We've been asked for an outdoor wall socket for round plug-in kWh meters, single phase, ring type. A contractor screws it to the wall and wires it; later the utility's fitter plugs in the meter, locks the ring and fits a seal. We expect 50,000 a year, and each may cost us 14 dollars at most, assembled.

The meter is fixed by ANSI C12.7 and C12.10: four upright blades, 19 x 2.4 mm, 73 mm apart both ways and reaching 35 mm behind the rim; the rim is 176.5 mm across and 12 mm thick. The socket's flange is 172 mm outside with a 156 mm mouth. Supply comes in at the top and load leaves at the bottom, in 1 inch NPT conduits in line. Some jobs bring 1 or 1-1/4 inch conduit out of the wall instead. The wall bracket has two M6 screws, 100 mm apart on the upright centreline. Supply and load wires are copper, 8 to 38 mm2, tightened to 5 N m. The neutral is the same range, with an 8 mm2 earth beside it, at 3 N m. Leave a place for a fifth contact, which some meters need.

Rate it 100 A and 600 V AC to UL 414, with 9.5 mm through air and 12.7 mm over surfaces from live to earthed metal, and no more than 3.5 A/mm2 in the contacts. The meter should go in with under 450 N, and each clean blade should be held with 20 N or more. Once sealed, a 400 N pull must not free it, and nobody should open it without breaking the seal (wire up to 1.2 mm). It lives in sun and rain. The meter's seat can be 80 mm off the wall at most, the whole thing 220 mm high, and under 1 kg empty, because fitters carry a boxful up ladders.

**Design reasoning**

**What the meter and the wall settle**

The meter fixes four contact positions and the flange. The hard cases are:
- 100 A through four contacts in series with the meter.
- A wire screw at 5 N m. With T = 0.2 F d on M8, that is 5 / (0.2 x 0.008) = 3.1 kN.
- A neutral screw at 3 N m on M5, which gives 3 kN.
- A 400 N pull on a sealed meter.
- 80 mm of depth, of which the blades take 35.

**Where the wires go**

1. *The terminals sit between the jaws, under the meter.* Separate wiring bays above and below the meter would be easier to reach. With bays only 14 mm long, though, the 192 mm height becomes 220 before any partition is added. Terminals under the jaws would lift the jaws by the wire room and the terminal's top, 14 + 2 mm, and put the meter's seat 88 mm off the wall. Between the jaws they cost neither height nor depth.

2. *Two narrow insulating blocks, not one plate.* Each carries a supply and a load pole. At 23.2 mm wide and 73 mm apart, they leave a 49.8 mm channel for wires, neutral clamp and rear conduit. A single plate would fill it. One moulding serves both sides, turned round, and all four poles are alike, which suits the cost limit.

3. *The depth is a stack.* From the wall: shelf 6, air under the live screw head 9.75, head 3.7, screw 16, gap to the blade 1.75, blade 35. That makes 72.2 mm.

**A housing that is also the conduit fitting**

4. *Die-cast aluminium A380.* A pressed steel shell would need separate threaded hubs fixed and sealed to it. Casting includes the hubs, flange, neutral seat and screw bosses, and 50,000 a year carries the die. Zinc would cast as well, but the wall (pi x 158 x 2.5 x 71 mm) and floor alone hold about 145 cm3: 0.39 kg in aluminium and 0.96 kg in zinc.

5. *Even walls.* Sides are 2.5 mm and the floor 3. The shelves under the blocks are relieved behind to 3 mm, leaving feet at the screws so that the M4 threads get 6 mm. A pair of facing grooves leaves a 0.9 mm web round the rear knockout.

**Gripping a blade for years**

6. *One folded strip is both spring and conductor.* Copper conducts better but relaxes as a spring, and a copper clip backed by a steel spring adds a piece to each pole. The jaw is low-tin phosphor bronze, 0.8 mm thick: a U whose legs fold back into two leaves 0.2 mm apart. The 2.4 mm blade moves each leaf 1.1 mm. I estimate 56 N a side, so friction at 0.3 holds 2 x 56 x 0.3 = 34 N. Two legs of 19 x 0.8 mm carry 100 / 30.4 = 3.3 A/mm2.

7. *The contact joint clamps only metal.* A screw straight through the block would squeeze phenolic, which creeps, and the joint would loosen and heat. A steel bush passes through the 3 mm web and bears on the copper strap. Its shank is 0.15 mm longer than the web. A conical washer keeps the load on, and the nut plate inside the jaw cannot turn between the legs.

**A wire terminal that closes its own force**

8. *A steel bridge round a copper strap.* A machined brass lug would carry both current and thrust, in costly metal. Here the wire lies directly on the copper, so the bridge can be mild steel sheet. The screw pushes down on the wire and the bridge's windows pull up on the strap's underside, so the block sees only the torque.
   - Bridge beside the windows: 3,125 N / (4 x 3.35 x 2 mm2) = 117 MPa.
   - Strap, 11 x 4 mm, between leg middles 10.5 mm apart under a 5.5 mm screw point: 1,562 x (5.25 - 1.375) / 29.3 = 206 MPa. Hard copper yields at about 250.

9. *The opening is 8.5 mm wide and 14 high at its ridge.* It admits a 38 mm2 wire, about 8 mm across. The M8 screw nearly fills the width, so a thin wire cannot slip past it.

**Neutral and earth under one screw**

10. A hardened saddle with a ridge rocks under the screw's head until it bears on both wires. The left groove is 1.2 mm deeper, for the thicker wire. The saddle lifts 7.5 mm with about 7 mm of thread still engaged.

**Locking the meter without a tool**

11. *A split ring with a snap latch.* A clamp screw needs a driver, a nut and its own sealing point. This ring is squeezed shut until a barb snaps out through a window; the seal wire passes under the barb and through its hole, so it cannot be pressed back. The flange's back is a 45 degree cone, which the ring's lip climbs, centring the ring and drawing the meter down.

12. *Aluminium 6061-T6 for the ring.* It must open by 2 pi x 3.05 = 19 mm at the split to pass the meter's rim. Stainless steel of the same section would need nearly three times the force and stress. The small tongue is half-hard stainless, since it flexes at the latch.

**How each piece is made**

- Bowl: cold-chamber die casting with a slide for each hub. It needs 1.5 degrees of draft and the parting at the flange. Hubs are threaded on the taper, five holes tapped, then it is powder coated with the neutral seat and threads masked.
- Blocks: compression-moulded phenolic, with all pockets drawn from above or below.
- Jaws, straps, bridges, saddle and tongue: stamped. The jaw's bends have an inside radius of at least twice the thickness. Its strip is bought tinned, because plating would not reach between closed leaves.
- Nut plates: cropped from flat wire, drilled and tapped. Bushes: cold-headed.
- Ring: roll-formed channel, curled, then mitred, windowed and drilled; anodised.
- Label: die-cut polyester film.
- Blank cover: injection-moulded polycarbonate, stabilised against sunlight. Its rim and spigot have 1.5 degrees of draft and no undercut, so a plain two-part mould will do.
- Bought: all screws, conical washers and rivets.

**Order of assembly**

1. Push each strap through its bridge, stake its end and run in the wire screw.
2. Lay two terminals in each block, add jaws and nut plates, and drive the jaw screws from below over dummy blades.
3. Screw both blocks into the bowl on a four-blade gauge, which sets the 73 mm pitch.
4. Coat the neutral seat with joint compound, then fit saddle, neutral screw and label.
5. Rivet the tongue into the ring and spread the ring 19 mm to lay the blank cover in it. Then spread it 13 mm over the flange, where it stays captive, and squeeze it shut until it latches.

**Check against the brief**

- Meter face, flange, conduits, wall screws: met. The jaws are 73 mm apart both ways, the flange is 172 mm outside with a 156 mm mouth, and the 7 mm wall holes are 100 mm apart. The 1 inch NPT hubs are in line and have 17 mm of thread.
- Rear entry, 1 inch: its locknut just fits the channel; the air from the fitting to the terminals is to be tested. Opening the knockout tears the label, which lies over it, so the label must be moved before release.
- Rear entry, 1-1/4 inch: missed as a direct entry. Its 44.5 mm hole would leave an ordinary locknut only about 0.5 mm of flat floor at each side. A blow on the 1 inch knockout might also crack the outer web, as thin and only a quarter longer. So there is one knockout, and 1-1/4 inch conduit enters by it through a reducer, for which the wall needs room. This stays open until the buyer says whether a reducer will do; if not, the channel must be widened under the blocks, which are only 49.8 mm apart, and the blocks raised clear of the locknut.
- Fifth contact: missed. Each block has a middle pad with a 5 mm hole for it, but an earthed contact there would lack the 9.5 mm of air, as the live strap ends are 9 mm from the hole's centre. Each block needs an insulating wall on both sides of this pad. The live bridges rise 16.7 mm above the pad, so the walls' size has to be worked out from the fifth contact's own size and its blade's position, for 9.5 mm of air and 12.7 mm over surfaces.
- Seat off the wall, 80 mm: met, 72.2. Height, 220 mm: met, 192.
- Mass, 1 kg: about 0.96 by estimate, of which the blank cover is 0.06; to be weighed.
- Air, 9.5 mm: met at nominal sizes only, 9.75 under the jaw screws once their conical washers are drawn flat, with little to spare for casting error. The tolerances of casting, block, bush, washer and screw head are to be added up; if they take more than 0.25 mm, the blocks must be taller. Surface, 12.7 mm: met, about 14.9 from bridge to shelf.
- Contact current density: met, 3.3 A/mm2 against 3.5.
- UL 414 heating at 100 A: to be tested. Four poles of 0.14 milliohm lose about 6 W.
- Insertion under 450 N: estimated below 300; to be tested.
- Blade hold, 20 N: estimated 34 clean; to be tested. A greased blade falls to about 19.
- Wire range: met. The thickest wire, about 8 mm, has 8.5 mm in the terminal and 8.8 mm between the neutral screw and the rib. Torques: to be tested. The M8 thread is only 2.7 mm long at the bridge's ridge.
- 400 N pull: 400 x (1 + tan 10) / 2 pi = 75 N at the latch before friction; to be tested.
- Seal: the 1.6 mm hole takes the 1.2 mm wire; resistance to tampering is to be tested.
- Sun and rain: to be tested. There is no gasket; the seated meter is the cover. Until it comes, rain and fingers could reach the wired jaws, so each socket ships with a plastic blank cover, 1.5 mm thick. Its rim is the meter's, 176.5 x 12 mm, so the ring latches and seals it the same way. With no blades to centre it, it could slide 3.4 mm in the ring, whose lip overlaps the rim by only 3.1; a spigot in the bowl's mouth holds it to about 0.5. Its cost is to be worked out. The neutral seat is bare aluminium, so it is coated with joint compound.
- 14 dollars: not costed. The repeated block and poles, the sheet-steel bridges and the cast-in hubs serve it.

Other trade-offs: a meter rim thinner than 12 mm has end play in the ring. There is no arc chute, so the load must be off before the meter is pulled. Each site therefore needs a main switch on the load side that the fitter can lock off. That leaves the supply jaws live, so the service fuse ahead must also be drawn before the blank cover or the meter comes off. The buyer has yet to confirm that every site has both. Fault withstand still needs a test.

The fifth contact's walls and the label's new place are not yet in the model that follows, and they hold up its release.

design.py (build123d, millimetres) builds the pieces and their assembly, and ends with product, the parts list, where each made piece names the folder of its shop programs. Its other words: bodies: what moves as one, the first standing still; joins: how the copies of a body hold; joints: a tree, each at 0 in the pose drawn; after: joints that move first; holds_by: the pair that keeps a setting, or hand, or load; flexible: thin and springy; stops: copies that meet at the end of a range; order: each copy with the way it comes from, and how far; show: about six seconds of the product at work; stands: false if it is held, hung or bolted down; mounted: what a wall, door or bench holds; set: formed after fitting; comes_out: pulls right out; limbs: a latch, tab or flap that bends as part of its piece; yearly: how many are made in a year; spec: the ratings, loads, sizes and flows of such a product; tools: tool points with their payload.

FILE: design.py
"""Round four-jaw 100 A meter socket, lying on its back: mouth up, supply side toward +y."""
from math import cos, degrees, radians, sin, tan

from build123d import *


# Meter face, ANSI C12.7 and C12.10: four upright blades 19 x 2.4, and a ring-type flange
# The blades reach 35 behind the meter's rim, which is 176.5 across and 12 thick
BLADE_PITCH, BLADE_W, BLADE_T = 73, 19, 2.4
RIM_D, RIM_T = 176.5, 12
MOUTH_D, FLANGE_D = 156, 172
FLANGE_T, WEDGE = 3.5, 45  # the flange's back is a cone, which the ring's lip climbs as it closes

# Bowl
HEIGHT, DRAFT, CORE_DRAFT, SLOPE, EDGE_R = 71, 1.5, 3, 15, 1  # the blades end 1.7 above the jaw screws
WALL, FOOT_D = 2.5, 10
FLOOR, SHELF, SHELF_R, CHANNEL_W = 3, 6, 4, 47
PAD_R, PAD_W, PAD_H = 81, 3.6, 1.2
PADS = [(75.5, 3), (104.5, 3), (270, 6.5), (0, 68), (180, 68)]  # middle and span, degrees
FLAT_Y, FLAT_TOP = 73.5, 65
HUB_Z, THROAT_D = 37, 26.6  # the throat stops the conduit and keeps the wires off its end
HUB_D, HUB_END, HUB_CORE, THROAT_Y, THROAT_L, THROAT_BEVEL = 41, 96, 29, 75, 0.5, 40
# Hub thread 1-11.5 NPT, ASME B1.20.1: major and minor diameter at the mouth; a conduit goes in 10.2 by hand and 16.8 by wrench
HUB_THREAD, HUB_BORE, HUB_PITCH, HUB_TAPER, HUB_THREAD_L = 33.1, 30.05, 25.4 / 11.5, 1 / 16, 17  # crests 0.1 flatter than the standard's
FIX_Y, FIX_D, FIX_BOSS_D, FIX_BOSS_H = 50, 7, 14, 1.5
KNOCKOUT_Y, KNOCKOUT_D, GROOVE_R = -11.5, 35.5, 1.2  # rear entry for 1 inch conduit
KNOCKOUT_WEB = 0.9  # between the groove and its mate in the back; a blow cracks it
ARROW_Y, ARROW_W, ARROW_H = 64, 4, 0.8
NEUTRAL_Y, RIB_X, RIB_T, RIB_L, RIB_TOP, RIB_R = 28, 13, 3.4, 22, 26, 0.8
SEAT_L, SEAT_Z, SEAT_T, TEETH, TOOTH_PITCH, TOOTH_H = 21, 16.5, 5, 8, 2.5, 0.7  # serrated neutral seat
SEAT_STEP, LAND_W, POST_D = 1.2, 8, 10  # its left groove is deeper, for the thicker wire

# Insulating block; heights from its underside
BLOCK_W, BLOCK_L, BLOCK_H, BLOCK_CORNER, BLOCK_END_R, BLOCK_EDGE_R, BLOCK_DRAFT = 23.2, 126, 24.5, 8.5, 8, 0.5, 1
WELL_X, WELL_Y, WELL_D, WELL_SEAT, COLLAR_D, COLLAR_TOP = -2, 54, 10.6, 10.5, 13.4, 28
BAY_L, RELIEF_L, MIDDLE_L, SPARE_D = 14, 13, 15, 5
EJECTOR_PITCH, EJECTOR_D, EJECTOR_DEPTH = 18, 2.8, 0.2
STRAP_SEAT, BAY_FLOOR, BLOCK_WALL, PLAY = 19, 12.5, 3, 0.3
POCKET_W, POCKET_R, POCKET_FILLET, BAY_POCKET_L, MIDDLE_POCKET_L = 16.6, 2, 1.5, 14, 11

# Jaw
JAW_W, JAW_H, JAW_T, JAW_R, JAW_GAP, JAW_LEAD = 13.4, 24, 0.8, 1.6, 0.2, 28
LEAF_END, LEAF_R = 10, 3
NUT_W, NUT_L, NUT_T = 9, 16, 5
BUSH_D, BUSH_FLANGE_D, BUSH_FLANGE_T, BUSH_FLOAT = 9, 13, 1.2, 0.15

# Wire terminal
TERMINAL_Y, BRIDGE_W, BRIDGE_L, BRIDGE_T, NECK_D, NECK_H = 18, 18, 12.5, 2, 9.6, 0.7
CROWN_R, CROWN_SLOPE, SHOULDER_R = 6, 25, 2.5  # inside the bridge's arch
STRAP_W, LUG_W, LUG_L, LUG_SET = 11, 4, 2.7, 1
STRAP_T, STRAP_PAD_W, STRAP_TAIL, WIRE_GAP = 4, 13, 8.5, 1
SILL, WIRE_ROOM = 6, 14  # up the bridge's legs, for wires of 8 to 38 mm2

# Neutral saddle and label
SADDLE_L = 30.5
SADDLE_BENDS = [(6, 12, 5.5), (6, 16, 2.4), (3, 35, 2)]  # half the ridge, shoulder and ear: radius, angle and the straight after it
SADDLE_T, SADDLE_GAP, SADDLE_SLOT, SADDLE_LIFT = 2, 2.3, 6, 7.5  # it grips wires of 8 to 38 mm2
LABEL_W, LABEL_L, LABEL_T, LABEL_R, LABEL_Y = 31, 50, 0.1, 2, -15

# Sealing ring and its snap latch; angles from the split
RING_R, RING_LIP, RING_CORNER, RING_GAP, RING_MITRE, SPLIT_AT = 92.5, 7.3, 2.8, 6.4, 3, -47
RING_WEB, RING_T, RING_BACK_LIP, LIP_SLOPE = 17.5, 0.8, 8.5, 10  # latched, it is tight on flange and meter's rim
HOOK_AT, BARB = 10.5, [(2.3, -20), (1.7, 65), (13, 107)]  # hook, flank and ramp: length, and angle from the radius
TONGUE_W, TONGUE_T, TONGUE_FROM, TONGUE_FLAT = 13, 0.5, -22, 1
BARB_W, BARB_FROM, SEAL_D, SEAL_AT = 8, 8, 1.6, 3
CATCH_L, CATCH_W, CATCH_R = 15, 11, 1.5  # the window in which the barb catches
RIVETS, RIVET_D, RIVET_HOLE, RIVET_HEAD, RIVET_SINK = (-19, -15), 2, 2.1, (3.5, 1.2), 3

# Blank cover, with the meter's rim
COVER_T, SPIGOT_H = 1.5, 3

# Screws: diameter, pitch, length; pan heads: diameter, height
BLOCK_SCREW, NEUTRAL_SCREW, WIRE_SCREW = (4, 0.7, 16), (5, 0.8, 20), (8, 1.25, 16)
PAN_HEAD, CLEARANCE = {4: (8, 3.1), 5: (9.5, 3.7)}, 0.5
JAW_SCREW, WASHER_BORE = (5, 0.8, 16), 5.3
CONICAL_WASHER = (11, 1.2)  # diameter and thickness

JAW_AT = BLADE_PITCH / 2
DECK = STRAP_SEAT + STRAP_T
BUSH_L = BUSH_FLANGE_T + BUSH_FLOAT + BLOCK_WALL
UNDER_JAW = STRAP_SEAT - BUSH_L
BRIDGE_H = SILL + STRAP_T + WIRE_ROOM + BRIDGE_T
STRAP_TIP = TERMINAL_Y - BRIDGE_L / 2 - LUG_L
STRAP_L = JAW_AT + STRAP_TAIL - STRAP_TIP
STRAP_NECK = LUG_L + BRIDGE_L + PLAY / 2
WINDOW_W, WINDOW_H = STRAP_W + PLAY, STRAP_T + PLAY
JAW_HOLE, SADDLE_HOLE = JAW_SCREW[0] + CLEARANCE, NEUTRAL_SCREW[0] + CLEARANCE
RIB_ROOM = RIB_L + 2 * PLAY
SADDLE_Z = SEAT_Z + TOOTH_H + SADDLE_GAP
SEAT_FALL = (RIB_X - LAND_W / 2) * tan(radians(SADDLE_BENDS[0][1]))  # the grooves slope like the saddle's flanks
BLOCK_SCREWS = [(i * (JAW_AT + WELL_X), j * WELL_Y) for i, j in ((1, 1), (1, -1), (-1, -1), (-1, 1))]
FLOOR_TAPS = [*[(at, BLOCK_SCREW[0], SHELF) for at in BLOCK_SCREWS], ((0, NEUTRAL_Y), NEUTRAL_SCREW[0], SEAT_Z)]  # place, thread, depth
BACK_LIP_H = RING_WEB / 2 + (RING_BACK_LIP - RING_T / 2) * tan(radians(LIP_SLOPE)) + RING_T / 2 * cos(radians(LIP_SLOPE))
METER_Z = HEIGHT + PAD_H
RING_Z = METER_Z + RIM_T - RING_WEB / 2 - (RING_R - RING_T / 2 - RIM_D / 2) * tan(radians(LIP_SLOPE)) + RING_T / 2 / cos(radians(LIP_SLOPE))  # its front lip bears on the rim
CATCH_Y = RING_R * sin(radians(HOOK_AT)) - 2 * TONGUE_T + CATCH_L / 2
UP, DOWN = (Align.CENTER, Align.CENTER, Align.MIN), (Align.CENTER, Align.CENTER, Align.MAX)


def both_sides(half):
    return [(-x, z) for x, z in reversed(half)] + half


def strip(points, radii, thickness):
    """Section of a bent strip, from the corners of its middle line and its inside radii."""
    with BuildSketch() as section:
        with BuildLine():
            FilletPolyline(points, radius=[r + thickness / 2 for r in radii])
        trace(line_width=thickness)
    return section.sketch


def wall_r(z):
    """Inside radius of the bowl at height z."""
    return MOUTH_D / 2 - (HEIGHT - z) * tan(radians(DRAFT))


def hub_planes(y):
    return [Plane((0, side * y, HUB_Z), z_dir=(0, side, 0)) for side in (1, -1)]


def ring_plane(angle):
    """The plane that touches the ring's outside at this angle."""
    return Plane(Rot(0, 0, angle) * Pos(RING_R, 0) * Plane.YZ.location)


def polar(r, angle):
    return Vector(r, 0).rotate(Axis.Z, angle)


def tangent(r, touch, angle):
    """The point at this angle on the line that touches a circle of radius r at the angle touch."""
    return polar(r / cos(radians(angle - touch)), angle)


def bowl_room():
    """The inside of the bowl: two shelves, a sunk channel between them, and a flat at each hub."""
    with BuildPart() as room:
        with Locations((0, 0, FLOOR)):
            Cone(wall_r(FLOOR), wall_r(HEIGHT), HEIGHT - FLOOR, align=UP)
        with BuildSketch(Plane.XY.offset(FLOOR)):
            with GridLocations(CHANNEL_W + FLANGE_D, 0, 2, 1):
                Rectangle(FLANGE_D, FLANGE_D)
        extrude(amount=SHELF - FLOOR, taper=SLOPE, mode=Mode.SUBTRACT)
        fillet(room.edges().filter_by(GeomType.CIRCLE).group_by(Axis.Z)[1], SHELF_R)
        with BuildSketch():
            with GridLocations(0, 2 * FLAT_Y + MOUTH_D, 1, 2):
                Rectangle(MOUTH_D, MOUTH_D)
        extrude(amount=FLAT_TOP, taper=DRAFT, mode=Mode.SUBTRACT)
        fillet(room.edges().group_by(Axis.Z)[0], EDGE_R)
    return room.part


def bowl_casting():
    """The bowl as it leaves the die, with every hole cored."""
    rim, keel = HEIGHT - FLANGE_T, CHANNEL_W / 2 + WALL
    neck = rim - (FLANGE_D / 2 - wall_r(rim) - WALL) * tan(radians(WEDGE))
    with BuildPart() as bowl:
        with BuildSketch(Plane.XZ) as outside:
            Polygon((0, 0), (wall_r(0) + WALL, 0), (wall_r(neck) + WALL, neck), (FLANGE_D / 2, rim), (FLANGE_D / 2, HEIGHT), (0, HEIGHT), align=None)
            _, foot, throat, flange = outside.vertices().group_by(Axis.X)
            fillet(foot + throat + flange.sort_by(Axis.Y)[-1:], EDGE_R)
        revolve(axis=Axis.Z)
        # the back is relieved under the shelves, round four feet
        with BuildSketch(Plane.XZ) as relief:
            Polygon((keel, 0), (FLANGE_D, 0), (FLANGE_D, FLOOR), (keel + EDGE_R, FLOOR), align=None)
            fillet(relief.vertices().sort_by(Axis.X)[1], EDGE_R)
            mirror(about=Plane.YZ)
        extrude(amount=FLANGE_D / 2, both=True, mode=Mode.SUBTRACT)
        with BuildSketch():
            with Locations(*BLOCK_SCREWS):
                Circle(FOOT_D / 2)
        extrude(amount=FLOOR, taper=-SLOPE)
        # conduit hubs
        with BuildSketch(*hub_planes(FLAT_Y)):
            Circle(HUB_D / 2)
        extrude(amount=HUB_END - FLAT_Y, taper=DRAFT)
        fillet(bowl.edges().filter_by(GeomType.BSPLINE).filter_by_position(Axis.Z, SHELF, neck), WALL / 2)
        add(bowl_room(), mode=Mode.SUBTRACT)
        for d, start, end, draft in ((HUB_CORE, HUB_END, HUB_END - HUB_THREAD_L, DRAFT), (THROAT_D - 2 * PLAY, HUB_END - HUB_THREAD_L, FLAT_Y, DRAFT)):
            with BuildSketch(*hub_planes(start)):
                Circle(d / 2)
            extrude(amount=end - start, taper=draft, mode=Mode.SUBTRACT)
        # rim, with the pads on which the meter sits
        fillet(bowl.faces().sort_by(Axis.Z)[-1].inner_wires()[0].edges(), EDGE_R)
        with BuildSketch(Plane.XY.offset(HEIGHT)):
            for middle, span in PADS:
                SlotArc(CenterArc((0, 0), PAD_R, middle - span / 2, span, mode=Mode.PRIVATE), PAD_W)
        extrude(amount=PAD_H, taper=SLOPE)
        # floor: fixing bosses, the arrow toward the supply, and the knockout
        with BuildSketch(Plane.XY.offset(FLOOR)):
            with Locations((0, -FIX_Y)):
                Circle(FIX_BOSS_D / 2)
            SlotCenterPoint((0, FIX_Y - FIX_BOSS_D / 2), (0, FIX_Y), FIX_BOSS_D)
        extrude(amount=FIX_BOSS_H, taper=SLOPE)
        with BuildSketch():
            with GridLocations(0, 2 * FIX_Y, 1, 2):
                Circle(FIX_D / 2)
        extrude(amount=FLOOR + FIX_BOSS_H, taper=-CORE_DRAFT, mode=Mode.SUBTRACT)
        with BuildSketch(Plane.XY.offset(FLOOR)):
            with Locations((0, ARROW_Y)):
                Polygon((-ARROW_W / 2, 0), (ARROW_W / 2, 0), (0, ARROW_W / 2), align=None)
                Rectangle(ARROW_W / 2, ARROW_W / 2, align=(Align.CENTER, Align.MAX))
        extrude(amount=ARROW_H)
        with BuildSketch(Plane.XZ.offset(-KNOCKOUT_Y)):
            with Locations(*[(KNOCKOUT_D / 2 - GROOVE_R, z) for z in (FLOOR, FLOOR - KNOCKOUT_WEB - 2 * GROOVE_R)]):
                Circle(GROOVE_R)
        revolve(axis=Axis((0, KNOCKOUT_Y, 0), (0, 0, 1)), mode=Mode.SUBTRACT)
        # neutral clamp: a stepped, serrated seat between two ribs, and ledges for the saddle's ears
        with BuildSketch(Plane((0, NEUTRAL_Y, FLOOR))):
            Rectangle(2 * RIB_X, SEAT_L)
        extrude(amount=SEAT_Z - FLOOR, taper=DRAFT)
        for side, z in ((1, SEAT_Z), (-1, SEAT_Z - SEAT_STEP)):
            inner, outer = Vector(side * LAND_W / 2, z), Vector(side * RIB_X, z - SEAT_FALL)
            with BuildSketch(Plane.XZ.offset(-NEUTRAL_Y)):
                Polygon(inner, outer, (outer.X, SADDLE_Z), (inner.X, SADDLE_Z), align=None)
            extrude(amount=SEAT_L / 2, both=True, mode=Mode.SUBTRACT)
            with BuildSketch(Plane.YZ.offset(inner.X)):
                with Locations((NEUTRAL_Y, z)), GridLocations(TOOTH_PITCH, 0, TEETH, 1):
                    Polygon((-TOOTH_H, 0), (TOOTH_H, 0), (0, TOOTH_H), align=None)
            extrude(amount=(outer - inner).length, dir=(outer.X - inner.X, 0, -SEAT_FALL))
        for length, top in ((SADDLE_L, SADDLE_Z + saddle_section().bounding_box().min.Y), (RIB_L, RIB_TOP)):
            with BuildSketch(Plane((0, NEUTRAL_Y, FLOOR))):
                with GridLocations(2 * RIB_X, 0, 2, 1):
                    RectangleRounded(RIB_T, length, 2 * RIB_R)
            extrude(amount=top - FLOOR, taper=DRAFT)
        fillet(bowl.edges(Select.LAST).group_by(Axis.Z)[-1], RIB_R)
        # it is cored from behind, round the screw's post
        with BuildSketch(Plane((0, NEUTRAL_Y, 0))):
            RectangleRounded(2 * RIB_X - RIB_T, SEAT_L - 2 * WALL, WALL)
        extrude(amount=SEAT_Z - SEAT_T, taper=CORE_DRAFT, mode=Mode.SUBTRACT)
        with BuildSketch(Plane((0, NEUTRAL_Y, SEAT_Z - SEAT_T))):
            Circle(POST_D / 2)
        extrude(amount=SEAT_T - SEAT_Z, taper=DRAFT)
        for at, d, depth in FLOOR_TAPS:
            with BuildSketch(Plane((*at, depth))):
                Circle(0.75 * d / 2)
            extrude(amount=-depth, taper=DRAFT, mode=Mode.SUBTRACT)
    return bowl.part


def hub_bore():
    """Diameter and depth along a hub before it is threaded: lead-in, taper, and the throat with a bevel on each side."""
    throat, widen = HUB_END - THROAT_Y - THROAT_L, 2 * tan(radians(THROAT_BEVEL))
    foot = throat - (HUB_BORE - throat * HUB_TAPER - THROAT_D) / widen
    lead = (HUB_THREAD - HUB_BORE) / 2
    return [(HUB_THREAD, 0), (HUB_BORE - lead * HUB_TAPER, lead), (HUB_BORE - foot * HUB_TAPER, foot), (THROAT_D, throat), (THROAT_D, throat + THROAT_L),
            (THROAT_D + (THROAT_Y - FLAT_Y) * widen, HUB_END - FLAT_Y)]


def make_bowl():
    with BuildPart() as bowl:
        add(bowl_casting())
        with BuildSketch(Plane.XY.offset(HUB_Z)):
            Polygon((0, FLAT_Y), (0, HUB_END), *[(d / 2, HUB_END - depth) for d, depth in hub_bore()], align=None)
            mirror(about=Plane.XZ)
        revolve(axis=Axis((0, 0, HUB_Z), (0, 1, 0)), mode=Mode.SUBTRACT)
        with Locations(*hub_planes(HUB_END)):
            Cone((HUB_THREAD - HUB_THREAD_L * HUB_TAPER) / 2, HUB_THREAD / 2, HUB_THREAD_L, align=DOWN, mode=Mode.SUBTRACT)
        for at, d, depth in FLOOR_TAPS:
            with Locations(at):
                Cylinder(d / 2, depth, align=UP, mode=Mode.SUBTRACT)
    return bowl.part


def block_pockets():
    # cored from below; the outer two keep the live jaw screws 9.7 above the bowl
    with BuildPart() as pockets:
        for at, length, top in ((0, MIDDLE_POCKET_L, DECK), (TERMINAL_Y, BAY_POCKET_L, BAY_FLOOR), (JAW_AT, POCKET_W, STRAP_SEAT)):
            with BuildSketch():
                with Locations(*{(0, at), (0, -at)}):
                    RectangleRounded(POCKET_W, length, POCKET_R)
            extrude(amount=top - BLOCK_WALL, taper=BLOCK_DRAFT)
        fillet(pockets.faces().filter_by(Plane.XY).filter_by(lambda face: face.center().Z > 0).edges(), POCKET_FILLET)
    return pockets.part


def make_block():
    """Its cut corners, at +x, face the bowl's wall."""
    x, y, across = BLOCK_W / 2, BLOCK_L / 2, 2 * BLOCK_W
    wells = [(WELL_X, WELL_Y), (WELL_X, -WELL_Y)]
    recesses = [  # width, from y, to y, floor
        (across, -MIDDLE_L / 2, MIDDLE_L / 2, DECK),  # pad for a fifth jaw, a small one on an M4 screw
        (across, JAW_AT - RELIEF_L / 2, JAW_AT + RELIEF_L / 2, DECK),
        (JAW_W + PLAY, TERMINAL_Y, JAW_AT + BLADE_W / 2 + PLAY, STRAP_SEAT),  # keeps strap and jaw from turning
        (across, TERMINAL_Y - BAY_L / 2, TERMINAL_Y + BAY_L / 2, BAY_FLOOR),  # bay for the bridge
        (STRAP_W + 2 * PLAY, STRAP_TIP - PLAY, TERMINAL_Y, BAY_FLOOR),
    ]
    holes = [  # places, diameter, top, bottom
        (wells, WELL_D, COLLAR_TOP, WELL_SEAT),
        (wells, BLOCK_SCREW[0] + 2 * CLEARANCE, WELL_SEAT, 0),
        ([(0, 0)], SPARE_D, DECK, DECK - BLOCK_WALL),
        ([(0, JAW_AT), (0, -JAW_AT)], BUSH_D + 2 * PLAY, STRAP_SEAT, STRAP_SEAT - BLOCK_WALL),
    ]
    with BuildPart() as block:
        with BuildSketch() as outline:
            Polygon((-x, -y), (0, -y), (x, BLOCK_CORNER - y), (x, y - BLOCK_CORNER), (0, y), (-x, y), align=None)
            inner, ends, _ = outline.vertices().group_by(Axis.X)
            fillet(inner + ends, BLOCK_END_R)
            fillet(outline.vertices().group_by(Axis.X)[-1], BLOCK_END_R / 2)
        extrude(amount=BLOCK_H, taper=BLOCK_DRAFT)
        fillet(block.edges().group_by(Axis.Z)[-1], BLOCK_EDGE_R)
        for width, start, end, floor in recesses:
            with BuildSketch(Plane.XY.offset(BLOCK_H)):
                with Locations(*{(0, side * (start + end) / 2) for side in (1, -1)}):
                    Rectangle(width, end - start)
            extrude(amount=floor - BLOCK_H, taper=BLOCK_DRAFT, mode=Mode.SUBTRACT)
        add(block_pockets(), mode=Mode.SUBTRACT)
        with BuildSketch(Plane.XY.offset(BLOCK_H - BLOCK_EDGE_R)):  # collars shield the earthed screws
            with Locations(*wells):
                Circle(COLLAR_D / 2)
        extrude(amount=COLLAR_TOP - BLOCK_H + BLOCK_EDGE_R, taper=BLOCK_DRAFT)
        fillet(block.edges(Select.LAST).filter_by(GeomType.CIRCLE), BLOCK_EDGE_R)
        with Locations((0, JAW_AT, BLOCK_H), (0, -JAW_AT, BLOCK_H)), GridLocations(EJECTOR_PITCH, EJECTOR_PITCH, 2, 2):  # ejector pins' seats round each jaw
            Hole(EJECTOR_D / 2, EJECTOR_DEPTH)
        for places, d, top, bottom in holes:
            with BuildSketch(Plane.XY.offset(top)):
                with Locations(*places):
                    Circle(d / 2)
            extrude(amount=bottom - top, taper=BLOCK_DRAFT, mode=Mode.SUBTRACT)
    return block.part


def jaw_line():
    """Middle line and inside radii: base, two legs, and from each a leaf folded back inward."""
    leg, leaf = (JAW_W - JAW_T) / 2, (JAW_GAP + JAW_T) / 2
    peak = JAW_H - JAW_R - JAW_T + (JAW_R + JAW_T / 2) / tan(radians(JAW_LEAD / 2))
    half = [(leg, JAW_T / 2), (leg, peak), (leaf, peak - (leg - leaf) / tan(radians(JAW_LEAD))), (leaf, LEAF_END)]
    return both_sides(half), [LEAF_R, *[JAW_R] * 4, LEAF_R]


def make_jaw():
    """The blade wedges each leaf 1.1 aside, and each presses back with 56 N."""
    with BuildPart() as jaw:
        with BuildSketch(Plane.XZ):
            add(strip(*jaw_line(), JAW_T))
        extrude(amount=BLADE_W / 2, both=True)
        Cylinder(JAW_HOLE / 2, JAW_T, align=UP, mode=Mode.SUBTRACT)
    return jaw.part


def make_nut_plate():
    with BuildPart() as plate:
        with BuildSketch():
            Rectangle(NUT_W, NUT_L)
            Circle(JAW_SCREW[0] / 2, mode=Mode.SUBTRACT)
        extrude(amount=NUT_T)
    return plate.part


def make_bush():
    """It bears on the strap, so that the jaw screw clamps only metal; its flange keeps the pole in the block."""
    with BuildPart() as bush:
        Cylinder(BUSH_FLANGE_D / 2, BUSH_FLANGE_T, align=UP)
        Cylinder(BUSH_D / 2, BUSH_L, align=UP)
        Hole(WASHER_BORE / 2)
    return bush.part


def strap_blank():
    with BuildPart() as strap:
        with BuildSketch():
            with Locations((0, STRAP_TAIL)):
                Rectangle(STRAP_W, STRAP_L, align=(Align.CENTER, Align.MAX))
                Rectangle(STRAP_PAD_W, STRAP_L - STRAP_NECK, align=(Align.CENTER, Align.MAX))
            Circle(JAW_HOLE / 2, mode=Mode.SUBTRACT)
        extrude(amount=STRAP_T)
    return strap.part


def make_strap():
    """The bridge sits on its neck, between the pad and three staked lugs: the outer ones up, the middle one down."""
    outer = (STRAP_W - LUG_W) / 2
    with BuildPart() as strap:
        add(strap_blank())
        with Locations((0, STRAP_TAIL - STRAP_L + LUG_L / 2)):
            Box(STRAP_W, LUG_L, STRAP_T, align=UP, mode=Mode.SUBTRACT)
            with Locations((0, 0, -LUG_SET)):
                Box(LUG_W, LUG_L, STRAP_T, align=UP)
            with Locations((0, 0, LUG_SET)), GridLocations(LUG_W + outer, 0, 2, 1):
                Box(outer, LUG_L, STRAP_T, align=UP)
    return strap.part


def bridge_line():
    """Middle line and inside radii: two legs, and an arch of two shoulders and a crown."""
    leg, slope = (BRIDGE_L - BRIDGE_T) / 2, radians(CROWN_SLOPE)
    apex = BRIDGE_H - BRIDGE_T - CROWN_R + (CROWN_R + BRIDGE_T / 2) / cos(slope)
    shoulder = apex - leg * tan(slope)
    return [(-leg, 0), (-leg, shoulder), (0, apex), (leg, shoulder), (leg, 0)], [SHOULDER_R, CROWN_R, SHOULDER_R]


def make_bridge():
    """The wire screw runs in its drawn collar and fills the room between its legs; the strap in its windows takes the thrust."""
    with BuildPart() as bridge:
        with BuildSketch(Plane.YZ):
            add(strip(*bridge_line(), BRIDGE_T))
        extrude(amount=BRIDGE_W / 2, both=True)
        with Locations((0, 0, BRIDGE_H - BRIDGE_T)):
            Cylinder(NECK_D / 2, BRIDGE_T + NECK_H, align=UP)
        Cylinder(WIRE_SCREW[0] / 2, BRIDGE_H + NECK_H, align=UP, mode=Mode.SUBTRACT)
        with Locations((0, 0, SILL)):
            Box(WINDOW_W, BRIDGE_L, WINDOW_H, align=UP, mode=Mode.SUBTRACT)
    return bridge.part


def saddle_line():
    """Middle line and inside radii of the arch: a ridge, then a shoulder and an ear on each side."""
    (ridge, slope, straight), *bends = SADDLE_BENDS
    at = Vector(0, (ridge + SADDLE_T / 2) / cos(radians(slope)) - ridge)
    line, straight = [(at.X, at.Y)], straight + (ridge + SADDLE_T / 2) * tan(radians(slope))
    for radius, angle, after in [*bends, (0, 0, 0)]:
        setback = (radius + SADDLE_T / 2) * tan(radians(angle / 2))
        at += Vector(straight + setback, 0).rotate(Axis.Z, -slope)
        line = [(-at.X, at.Y), *line, (at.X, at.Y)]
        slope, straight = slope + angle, setback + after
    radii = [radius for radius, _, _ in SADDLE_BENDS]
    return line, radii[:0:-1] + radii


def saddle_section():
    return strip(*saddle_line(), SADDLE_T)


def make_saddle():
    """It rocks on its ridge under the screw's head until it bears on both wires, or on one wire and the far ledge."""
    shoulder, ear = map(Vector, saddle_line()[0][-3:-1])
    radius, angle, _ = SADDLE_BENDS[-1]
    waist = ear - (ear - shoulder).normalized() * ((radius + SADDLE_T / 2) * tan(radians(angle / 2)) + PLAY)
    with BuildPart() as saddle:
        with BuildSketch(Plane.XZ):
            add(saddle_section())
        extrude(amount=SADDLE_L / 2, both=True)
        with Locations(Plane((waist.X, 0, waist.Y), x_dir=(0, 1, 0), z_dir=(ear.X - shoulder.X, 0, ear.Y - shoulder.Y))):  # notches for the ribs
            notch = Box(RIB_ROOM, RIB_X, RIB_X, align=UP, mode=Mode.SUBTRACT)
        mirror(notch, Plane.YZ, mode=Mode.SUBTRACT)
        with BuildSketch():
            SlotOverall(SADDLE_SLOT, SADDLE_HOLE)
        extrude(amount=SADDLE_T, both=True, mode=Mode.SUBTRACT)
    return saddle.part


def make_label():
    with BuildPart() as label:
        with BuildSketch():
            RectangleRounded(LABEL_W, LABEL_L, LABEL_R)
        extrude(amount=LABEL_T)
    return label.part


def ring_line():
    """Middle line and inside radii of a flared channel, open inward: closing on the flange's cone, it centres itself and draws the meter down."""
    web = RING_R - RING_T / 2
    back, front = [(RING_R - lip, side * (RING_WEB / 2 + (lip - RING_T / 2) * tan(radians(LIP_SLOPE)))) for lip, side in ((RING_BACK_LIP, -1), (RING_LIP, 1))]
    return [back, (web, -RING_WEB / 2), (web, RING_WEB / 2), front], [RING_CORNER - RING_T] * 2


def split_edge():
    """One end of the ring in plan, from outside in: square across the web, then mitred."""
    knee = RING_R - RING_MITRE
    return [(RING_R + RING_MITRE, RING_GAP / 2), (knee, RING_GAP / 2), (knee - RING_BACK_LIP, RING_GAP / 2 + RING_BACK_LIP)]


def make_ring():
    """Unlatched, it is spread 19 at its split, with about 30 N, to let the meter's rim past its front lip."""
    with BuildPart() as ring:
        with BuildSketch(Plane.XZ):
            add(strip(*ring_line(), RING_T))
        revolve(axis=Axis.Z)
        with BuildSketch():
            Polygon(*split_edge(), *[(x, -y) for x, y in reversed(split_edge())], align=None)
        extrude(amount=BACK_LIP_H, both=True, mode=Mode.SUBTRACT)
        with BuildSketch(ring_plane(0)):
            with Locations((CATCH_Y, 0)):
                RectangleRounded(CATCH_L, CATCH_W, CATCH_R)
        extrude(amount=-RING_LIP, mode=Mode.SUBTRACT)
        with Locations(*map(ring_plane, RIVETS)):
            CounterSinkHole(RIVET_HOLE / 2, RIVET_SINK / 2, RING_CORNER, 90)
    return ring.part


def tongue_line():
    """Middle line and inside radii: an arc inside the ring between two short flats, then the barb, whose hook leans back over the window's edge."""
    r, start, end = RING_R - RING_T - TONGUE_T / 2, TONGUE_FROM + TONGUE_FLAT, HOOK_AT - TONGUE_FLAT
    line = [tangent(r, start, TONGUE_FROM), tangent(r, start, (start + end) / 2), tangent(r, end, HOOK_AT)]
    for length, angle in BARB:
        line.append(line[-1] + polar(length, HOOK_AT + angle))
    return line, [r - TONGUE_T / 2, *[TONGUE_T] * len(BARB)]


def make_ring_tongue():
    """Bridges the split. As the ring is squeezed shut, its barb slides under the other end and snaps out through the window.
    A thumb presses it in again, unless a seal wire lies under it and through its hole."""
    line, radii = tongue_line()
    ramp = HOOK_AT + BARB[-1][1]
    with BuildPart() as tongue:
        with BuildSketch():
            add(strip(line, radii, TONGUE_T))
        extrude(amount=TONGUE_W / 2, both=True)
        with Locations(ring_plane(BARB_FROM)), GridLocations(0, BARB_W + TONGUE_W, 1, 2):  # it narrows to the barb
            Box(RING_R, TONGUE_W, RING_R, align=(Align.MIN, Align.CENTER, Align.CENTER), mode=Mode.SUBTRACT)
        with Locations(*map(ring_plane, RIVETS)):
            Hole(RIVET_HOLE / 2, RING_CORNER)
        with Locations(Plane(line[-2] + polar(SEAL_AT, ramp), z_dir=polar(1, ramp - 90))):
            Hole(SEAL_D / 2, TONGUE_T)
    return tongue.part


def make_rivet():
    """DIN 660, as set: the round head bears on the tongue, and the tail fills the ring's countersink."""
    head_d, head_h = RIVET_HEAD
    grip, sink = RING_T + TONGUE_T, (RIVET_SINK - RIVET_D) / 2
    with BuildPart() as rivet:
        with BuildSketch(Plane.XZ):
            with BuildLine():
                Polyline((0, -grip - head_h), (0, 0), (RIVET_SINK / 2, 0), (RIVET_D / 2, -sink), (RIVET_D / 2, -grip), (head_d / 2, -grip))
                TangentArc((0, -grip - head_h), (head_d / 2, -grip), tangent=(1, 0))
            make_face()
        revolve(axis=Axis.Z)
    return rivet.part


def make_blank_cover():
    """It keeps the meter's place: a tray with the meter's rim, and a spigot that centres it in the bowl's mouth."""
    rim, spigot, lean, depth = RIM_D / 2, MOUTH_D / 2 - CLEARANCE, tan(radians(DRAFT)), RIM_T - COVER_T
    with BuildPart() as cover:
        Cone(rim - RIM_T * lean, rim, RIM_T, align=UP)
        Cone(spigot - SPIGOT_H * lean, spigot, SPIGOT_H, align=DOWN)
        with Locations((0, 0, COVER_T)):
            Cone(rim - COVER_T - depth * lean, rim - COVER_T, depth, align=UP, mode=Mode.SUBTRACT)
        Cone(spigot - COVER_T, spigot - COVER_T - SPIGOT_H * lean, SPIGOT_H, align=DOWN, mode=Mode.SUBTRACT)
    return cover.part


def make_pan_screw(d, pitch, length):
    """A pan head to ISO 7045, with a slot across its cross recess."""
    head_d, head_h = PAN_HEAD[d]
    with BuildPart() as screw:
        Cylinder(head_d / 2, head_h, align=UP)
        fillet(screw.edges().sort_by(Axis.Z)[-1], 0.55 * head_h)
        Cylinder(d / 2, length, align=DOWN)
        chamfer(screw.edges().sort_by(Axis.Z)[0], 0.7 * pitch)
        with Locations((0, 0, head_h)):
            Box(head_d, 0.2 * d, 0.3 * head_h, align=DOWN, mode=Mode.SUBTRACT)
        with BuildSketch(Plane.XZ, Plane.YZ):
            Polygon(*both_sides([(0.15 * d, 0.2 * head_h), (0.5 * d, head_h)]), align=None)
        extrude(amount=0.12 * d, both=True, mode=Mode.SUBTRACT)
    return screw.part


def make_wire_screw():
    """ISO 4766, flat point; the origin is at its point."""
    d, pitch, length = WIRE_SCREW
    with BuildPart() as screw:
        Cylinder(d / 2, length, align=UP)
        chamfer(screw.edges().sort_by(Axis.Z)[0], pitch)
        chamfer(screw.edges().sort_by(Axis.Z)[-1], pitch / 2)
        with Locations((0, 0, length)):
            Box(d, 0.15 * d, 0.3 * d, align=DOWN, mode=Mode.SUBTRACT)
    return screw.part


def make_washer(d, thickness):
    with BuildPart() as washer:
        Cylinder(d / 2, thickness, align=UP)
        Hole(WASHER_BORE / 2)
    return washer.part


# The four poles: supply right and left, then load right and left; each has its +y toward the jaw
POLES = [Location((i * JAW_AT, 0, SHELF), (0, 0, turn)) for turn in (0, 180) for i in (1, -1)]
SLOT_TURNS = (25, -30, 115, 30)
ON_RING = Location((0, 0, RING_Z), (0, 0, SPLIT_AT))
FOUR = (1, 2, 3, 4)
JAW_ROOT = JAW_R + JAW_T
SPREAD = degrees((BLADE_T - JAW_GAP) / 2 / (JAW_H - JAW_ROOT))
LATCH_PUSH = degrees(BARB[0][0] / RING_R / radians(HOOK_AT - RIVETS[-1]))  # the hook is clear of the window


def turns(lift, screw):
    return 360 * lift / screw[1]


def screws_out(wire, neutral):
    return {"neutral screw": turns(neutral, NEUTRAL_SCREW), **{f"wire screw {n}": turns(wire, WIRE_SCREW) for n in FOUR}}


def jaws(angle):
    return {f"jaw {n} {side}": angle for n in FOUR for side in "ab"}


def wire_thread(start, end, male):
    return [{"male": male, "d": WIRE_SCREW[0], "pitch": WIRE_SCREW[1], "from": [0, 0, start], "to": [0, 0, end]}]


def put(copy, way, travel):
    return {"put": [copy], "from": way, "travel": travel}


def block_steps(block, poles):
    """A block is fitted out on the bench, then set into the bowl."""
    steps, above, below = [{"put": [f"Block-{block}"]}], [0, 0, 1], [0, 0, -1]
    for n in poles:
        outward = POLES[n - 1].y_axis.direction
        steps += [
            {"group": f"terminal {n}", "steps": [{"put": [f"Bridge-{n}"]}, put(f"Strap-{n}", outward, 25), put(f"Wire screw-{n}", above, 25)]},
            put(f"@terminal {n}", above, 15),
            {"group": f"jaw {n}", "steps": [{"put": [f"Jaw-{n}"]}, put(f"Nut plate-{n}", outward, 20)]},
            put(f"@jaw {n}", above, 25),
            *[put(f"{piece}-{n}", below, 30) for piece in ("Bush", "Conical washer", "Jaw screw")],
        ]
    return [{"group": f"block {block}", "steps": steps}, put(f"@block {block}", above, HEIGHT)]


if __name__ == "__main__":
    block, jaw, nut_plate, strap, bridge = make_block(), make_jaw(), make_nut_plate(), make_strap(), make_bridge()
    block_screw, jaw_screw, wire_screw = make_pan_screw(*BLOCK_SCREW), make_pan_screw(*JAW_SCREW), make_wire_screw()
    bush, conical_washer, rivet = make_bush(), make_washer(*CONICAL_WASHER), make_rivet()
    assembly = Compound(children=[
        Location() * make_bowl(),  # Bowl-1
        Location((JAW_AT, 0, SHELF)) * block,  # Block-1
        Location((-JAW_AT, 0, SHELF), (0, 0, 180)) * block,  # Block-2
        *[Pos(x, y, SHELF + WELL_SEAT) * block_screw for x, y in BLOCK_SCREWS],  # Block screw
        *[pole * Pos(0, JAW_AT, STRAP_SEAT) * strap for pole in POLES],  # Strap
        *[pole * Pos(0, TERMINAL_Y, STRAP_SEAT - SILL) * bridge for pole in POLES],  # Bridge
        *[pole * Location((0, TERMINAL_Y, DECK + WIRE_GAP), (0, 0, turn)) * wire_screw for pole, turn in zip(POLES, SLOT_TURNS)],  # Wire screw
        *[pole * Pos(0, JAW_AT, DECK) * jaw for pole in POLES],  # Jaw
        *[pole * Pos(0, JAW_AT, DECK + JAW_T) * nut_plate for pole in POLES],  # Nut plate
        *[pole * Pos(0, JAW_AT, UNDER_JAW) * bush for pole in POLES],  # Bush
        *[pole * Pos(0, JAW_AT, UNDER_JAW - CONICAL_WASHER[1]) * conical_washer for pole in POLES],  # Conical washer
        *[pole * Location((0, JAW_AT, UNDER_JAW - CONICAL_WASHER[1]), (180, 0, 0)) * jaw_screw for pole in POLES],  # Jaw screw
        Pos(0, NEUTRAL_Y, SADDLE_Z) * make_saddle(),  # Saddle-1
        Pos(0, NEUTRAL_Y, SADDLE_Z + SADDLE_T) * make_pan_screw(*NEUTRAL_SCREW),  # Neutral screw-1
        Pos(0, LABEL_Y, FLOOR) * make_label(),  # Label-1
        Pos(0, 0, METER_Z) * make_blank_cover(),  # Blank cover-1
        ON_RING * make_ring(),  # Ring-1
        ON_RING * make_ring_tongue(),  # Ring tongue-1
        *[ON_RING * ring_plane(angle).location * rivet for angle in RIVETS],  # Tongue rivet
    ])

product = {
    "name": "Round 100 A meter socket",
    "yearly": 50000,
    "pieces": {
        "Bowl": {"folder": "bowl", "material": "aluminium A380", "finish": "#8a9ca8 paint"},
        "Block": {"folder": "block", "material": "bakelite", "finish": "black plastic"},
        "Jaw": {"folder": "jaw", "material": "phosphor bronze", "finish": "tin", "flexible": True},  # the low-tin grade C50500, 48 % IACS, spring temper
        "Nut plate": {"folder": "nut_plate", "material": "mild steel S235", "finish": "zinc steel"},
        "Bush": {"folder": "bush", "material": "cold-heading steel C10C", "finish": "zinc steel"},
        "Strap": {"folder": "strap", "material": "copper ETP", "finish": "tin", "set": True},  # hard-rolled, R290
        "Bridge": {"folder": "bridge", "material": "mild steel S235", "finish": "nickel", "threads": wire_thread(BRIDGE_H + NECK_H, BRIDGE_H - BRIDGE_T, False)},
        "Saddle": {"folder": "saddle", "material": "steel C45", "finish": "nickel"},
        "Label": {"folder": "label", "material": "polyester film", "finish": "white plastic"},
        "Blank cover": {"folder": "blank_cover", "material": "polycarbonate", "finish": "black plastic"},  # stabilised against sunlight
        "Ring": {"folder": "ring", "material": "aluminium 6061-T6", "finish": "aluminium", "flexible": True},
        "Ring tongue": {"folder": "ring_tongue", "material": "stainless steel 304", "finish": "stainless steel"},  # half-hard strip
        "Tongue rivet": {"bought": "round-head rivet 2 x 2, DIN 660", "material": "stainless steel 304", "finish": "stainless steel", "grams": 0.1, "set": True},
        # the pan heads take a flat blade too, which ISO 7045 does not say
        "Block screw": {"bought": "ISO7045 M4x16", "finish": "zinc steel"},
        "Jaw screw": {"bought": "ISO7045 M5x16 8.8", "finish": "zinc steel"},
        "Neutral screw": {"bought": "ISO7045 M5x20 8.8", "finish": "zinc steel"},
        "Wire screw": {"bought": "slotted set screw M8 x 16, ISO 4766, 22H, nickel plated", "material": "steel", "finish": "nickel", "grams": 5,
                       "threads": wire_thread(WIRE_SCREW[2], 0, True)},
        "Conical washer": {"bought": "conical spring washer M5, DIN 6796", "material": "spring steel", "finish": "zinc steel", "grams": 0.7},
    },
    "bodies": {"frame": ["Bowl-1"], "saddle": ["Saddle-1"], "neutral screw": ["Neutral screw-1"], **{f"wire screw {n}": [f"Wire screw-{n}"] for n in FOUR}},
    "joins": [
        *[[f"Strap-{n}", f"Bridge-{n}", "stake"] for n in FOUR],
        *[[f"Tongue rivet-{n}", "Ring-1", "stake"] for n in (1, 2)],
        ["Label-1", "Bowl-1", "glue"],
        # the ring is latched round the flange and the cover's rim, as later round the meter's
        ["Blank cover-1", "Bowl-1", "rests"],
        ["Ring-1", "Blank cover-1", "rests"],
    ],
    "joints": [
        *[{"name": f"wire screw {n}", "type": "screw", "on": "frame", "moves": f"wire screw {n}", "at": (pole * Pos(0, TERMINAL_Y, DECK)).position, "axis": [0, 0, 1],
           "pitch": WIRE_SCREW[1], "range": [turns(-WIRE_GAP, WIRE_SCREW), turns(WIRE_SCREW[2], WIRE_SCREW)], "comes_out": True} for n, pole in zip(FOUR, POLES)],
        {"name": "neutral screw", "type": "screw", "on": "frame", "moves": "neutral screw", "at": [0, NEUTRAL_Y, SADDLE_Z], "axis": [0, 0, 1],
         "pitch": NEUTRAL_SCREW[1], "range": [0, turns(NEUTRAL_SCREW[2], NEUTRAL_SCREW)], "comes_out": True},
        # empty, the saddle falls back; in use its screw clamps it on the wires, and without the screw it lifts off
        {"name": "saddle", "type": "slide", "on": "frame", "moves": "saddle", "at": [0, NEUTRAL_Y, SADDLE_Z], "axis": [0, 0, 1],
         "range": [0, SADDLE_LIFT], "after": {"neutral screw": turns(SADDLE_LIFT, NEUTRAL_SCREW)}, "holds_by": "hand"},
    ],
    "stops": [
        *[{"joint": f"wire screw {n}", "at": turns(-WIRE_GAP, WIRE_SCREW), "between": [f"Wire screw-{n}", f"Strap-{n}"]} for n in FOUR],
        {"joint": "saddle", "at": 0, "between": ["Saddle-1", "Bowl-1"]},
        {"joint": "saddle", "at": SADDLE_LIFT, "between": ["Saddle-1", "Neutral screw-1"]},
    ],
    "limbs": [
        *[{"name": f"jaw {n} {side}", "of": f"Jaw-{n}", "box": [[min(0, way * JAW_W), -BLADE_W, JAW_ROOT], [max(0, way * JAW_W), BLADE_W, JAW_H + JAW_T]],
           "at": (pole * Pos(way * (JAW_W - JAW_T) / 2, JAW_AT, DECK + JAW_ROOT)).position, "axis": pole.y_axis.direction * way, "range": [0, SPREAD]}
          for n, pole in zip(FOUR, POLES) for side, way in (("a", 1), ("b", -1))],
        {"name": "ring latch", "of": "Ring tongue-1", "box": [[0, polar(RING_R, RIVETS[-1]).Y + RIVET_HEAD[0], -TONGUE_W], [RING_R + RING_LIP, RING_R, TONGUE_W]],
         "at": (ON_RING * ring_plane(RIVETS[-1]).offset(-RING_T - TONGUE_T / 2).location * Pos(RIVET_HEAD[0], 0)).position, "axis": [0, 0, 1], "range": [0, LATCH_PUSH]},
    ],
    "order": [
        {"put": ["Bowl-1"]},
        *block_steps(1, (1, 3)),
        *block_steps(2, (2, 4)),
        {"put": [f"Block screw-{n}" for n in FOUR], "from": [0, 0, 1], "travel": HEIGHT},
        *[put(copy, [0, 0, 1], HEIGHT) for copy in ("Saddle-1", "Neutral screw-1", "Label-1")],
        {"group": "ring", "steps": [{"put": ["Ring-1"]}, put("Ring tongue-1", polar(-1, SPLIT_AT), 20),
                                    *[put(f"Tongue rivet-{n}", polar(-1, SPLIT_AT + angle), 15) for n, angle in enumerate(RIVETS, 1)],
                                    put("Blank cover-1", [0, 0, 1], 2 * RIM_T)]},  # the ring is spread 19 at its split to let the cover's rim in
        put("@ring", [0, 0, 1], 2 * BACK_LIP_H),  # unlatched, it is spread 13 at its split to pass the flange, then squeezed shut
    ],
    "show": [
        {"move": screws_out(BRIDGE_L - 2 * BRIDGE_T - WIRE_GAP, SADDLE_LIFT), "seconds": 1.6},
        {"move": {"saddle": SADDLE_LIFT}, "seconds": 0.6},
        {"move": {"saddle": 0}, "seconds": 0.6},
        {"move": screws_out(0, 0), "seconds": 1.6},
        {"move": {**jaws(SPREAD), "ring latch": LATCH_PUSH}, "seconds": 0.8},
        {"move": {**jaws(0), "ring latch": 0}, "seconds": 0.8},
    ],
    "stands": False,
    "mounted": ["Bowl-1"],
    "spec": {
        # the service fuse ahead of it breaks a fault; each pole has 0.14 milliohm
        "volts": 600, "amps": 100, "hz": 60, "ka": 10, "watts_lost": 6, "cooling": "AN", "grams": 960,
        "size": [2 * RING_R, 2 * HUB_END, RING_Z + ring_line()[0][-1][1]],
        "mates": [["Bowl-1", "1 NPT"], ["Bowl-1", f"holes {2 * FIX_Y}"], *[[f"Jaw-{n}", "socket meter blade"] for n in FOUR]],
        "swap": {"pull": [0, 0, 1], "grip": "Ring-1", "release": "ring latch", "live": False, "tools": True},
        "loads": [*[{"on": f"Jaw-{n}", "newtons": 110, "way": [0, 0, -1]} for n in FOUR],  # the meter is pushed home
                  {"joint": "wire screw 1", "newton_metres": 5}, {"joint": "neutral screw", "newton_metres": 3}],
    },
}
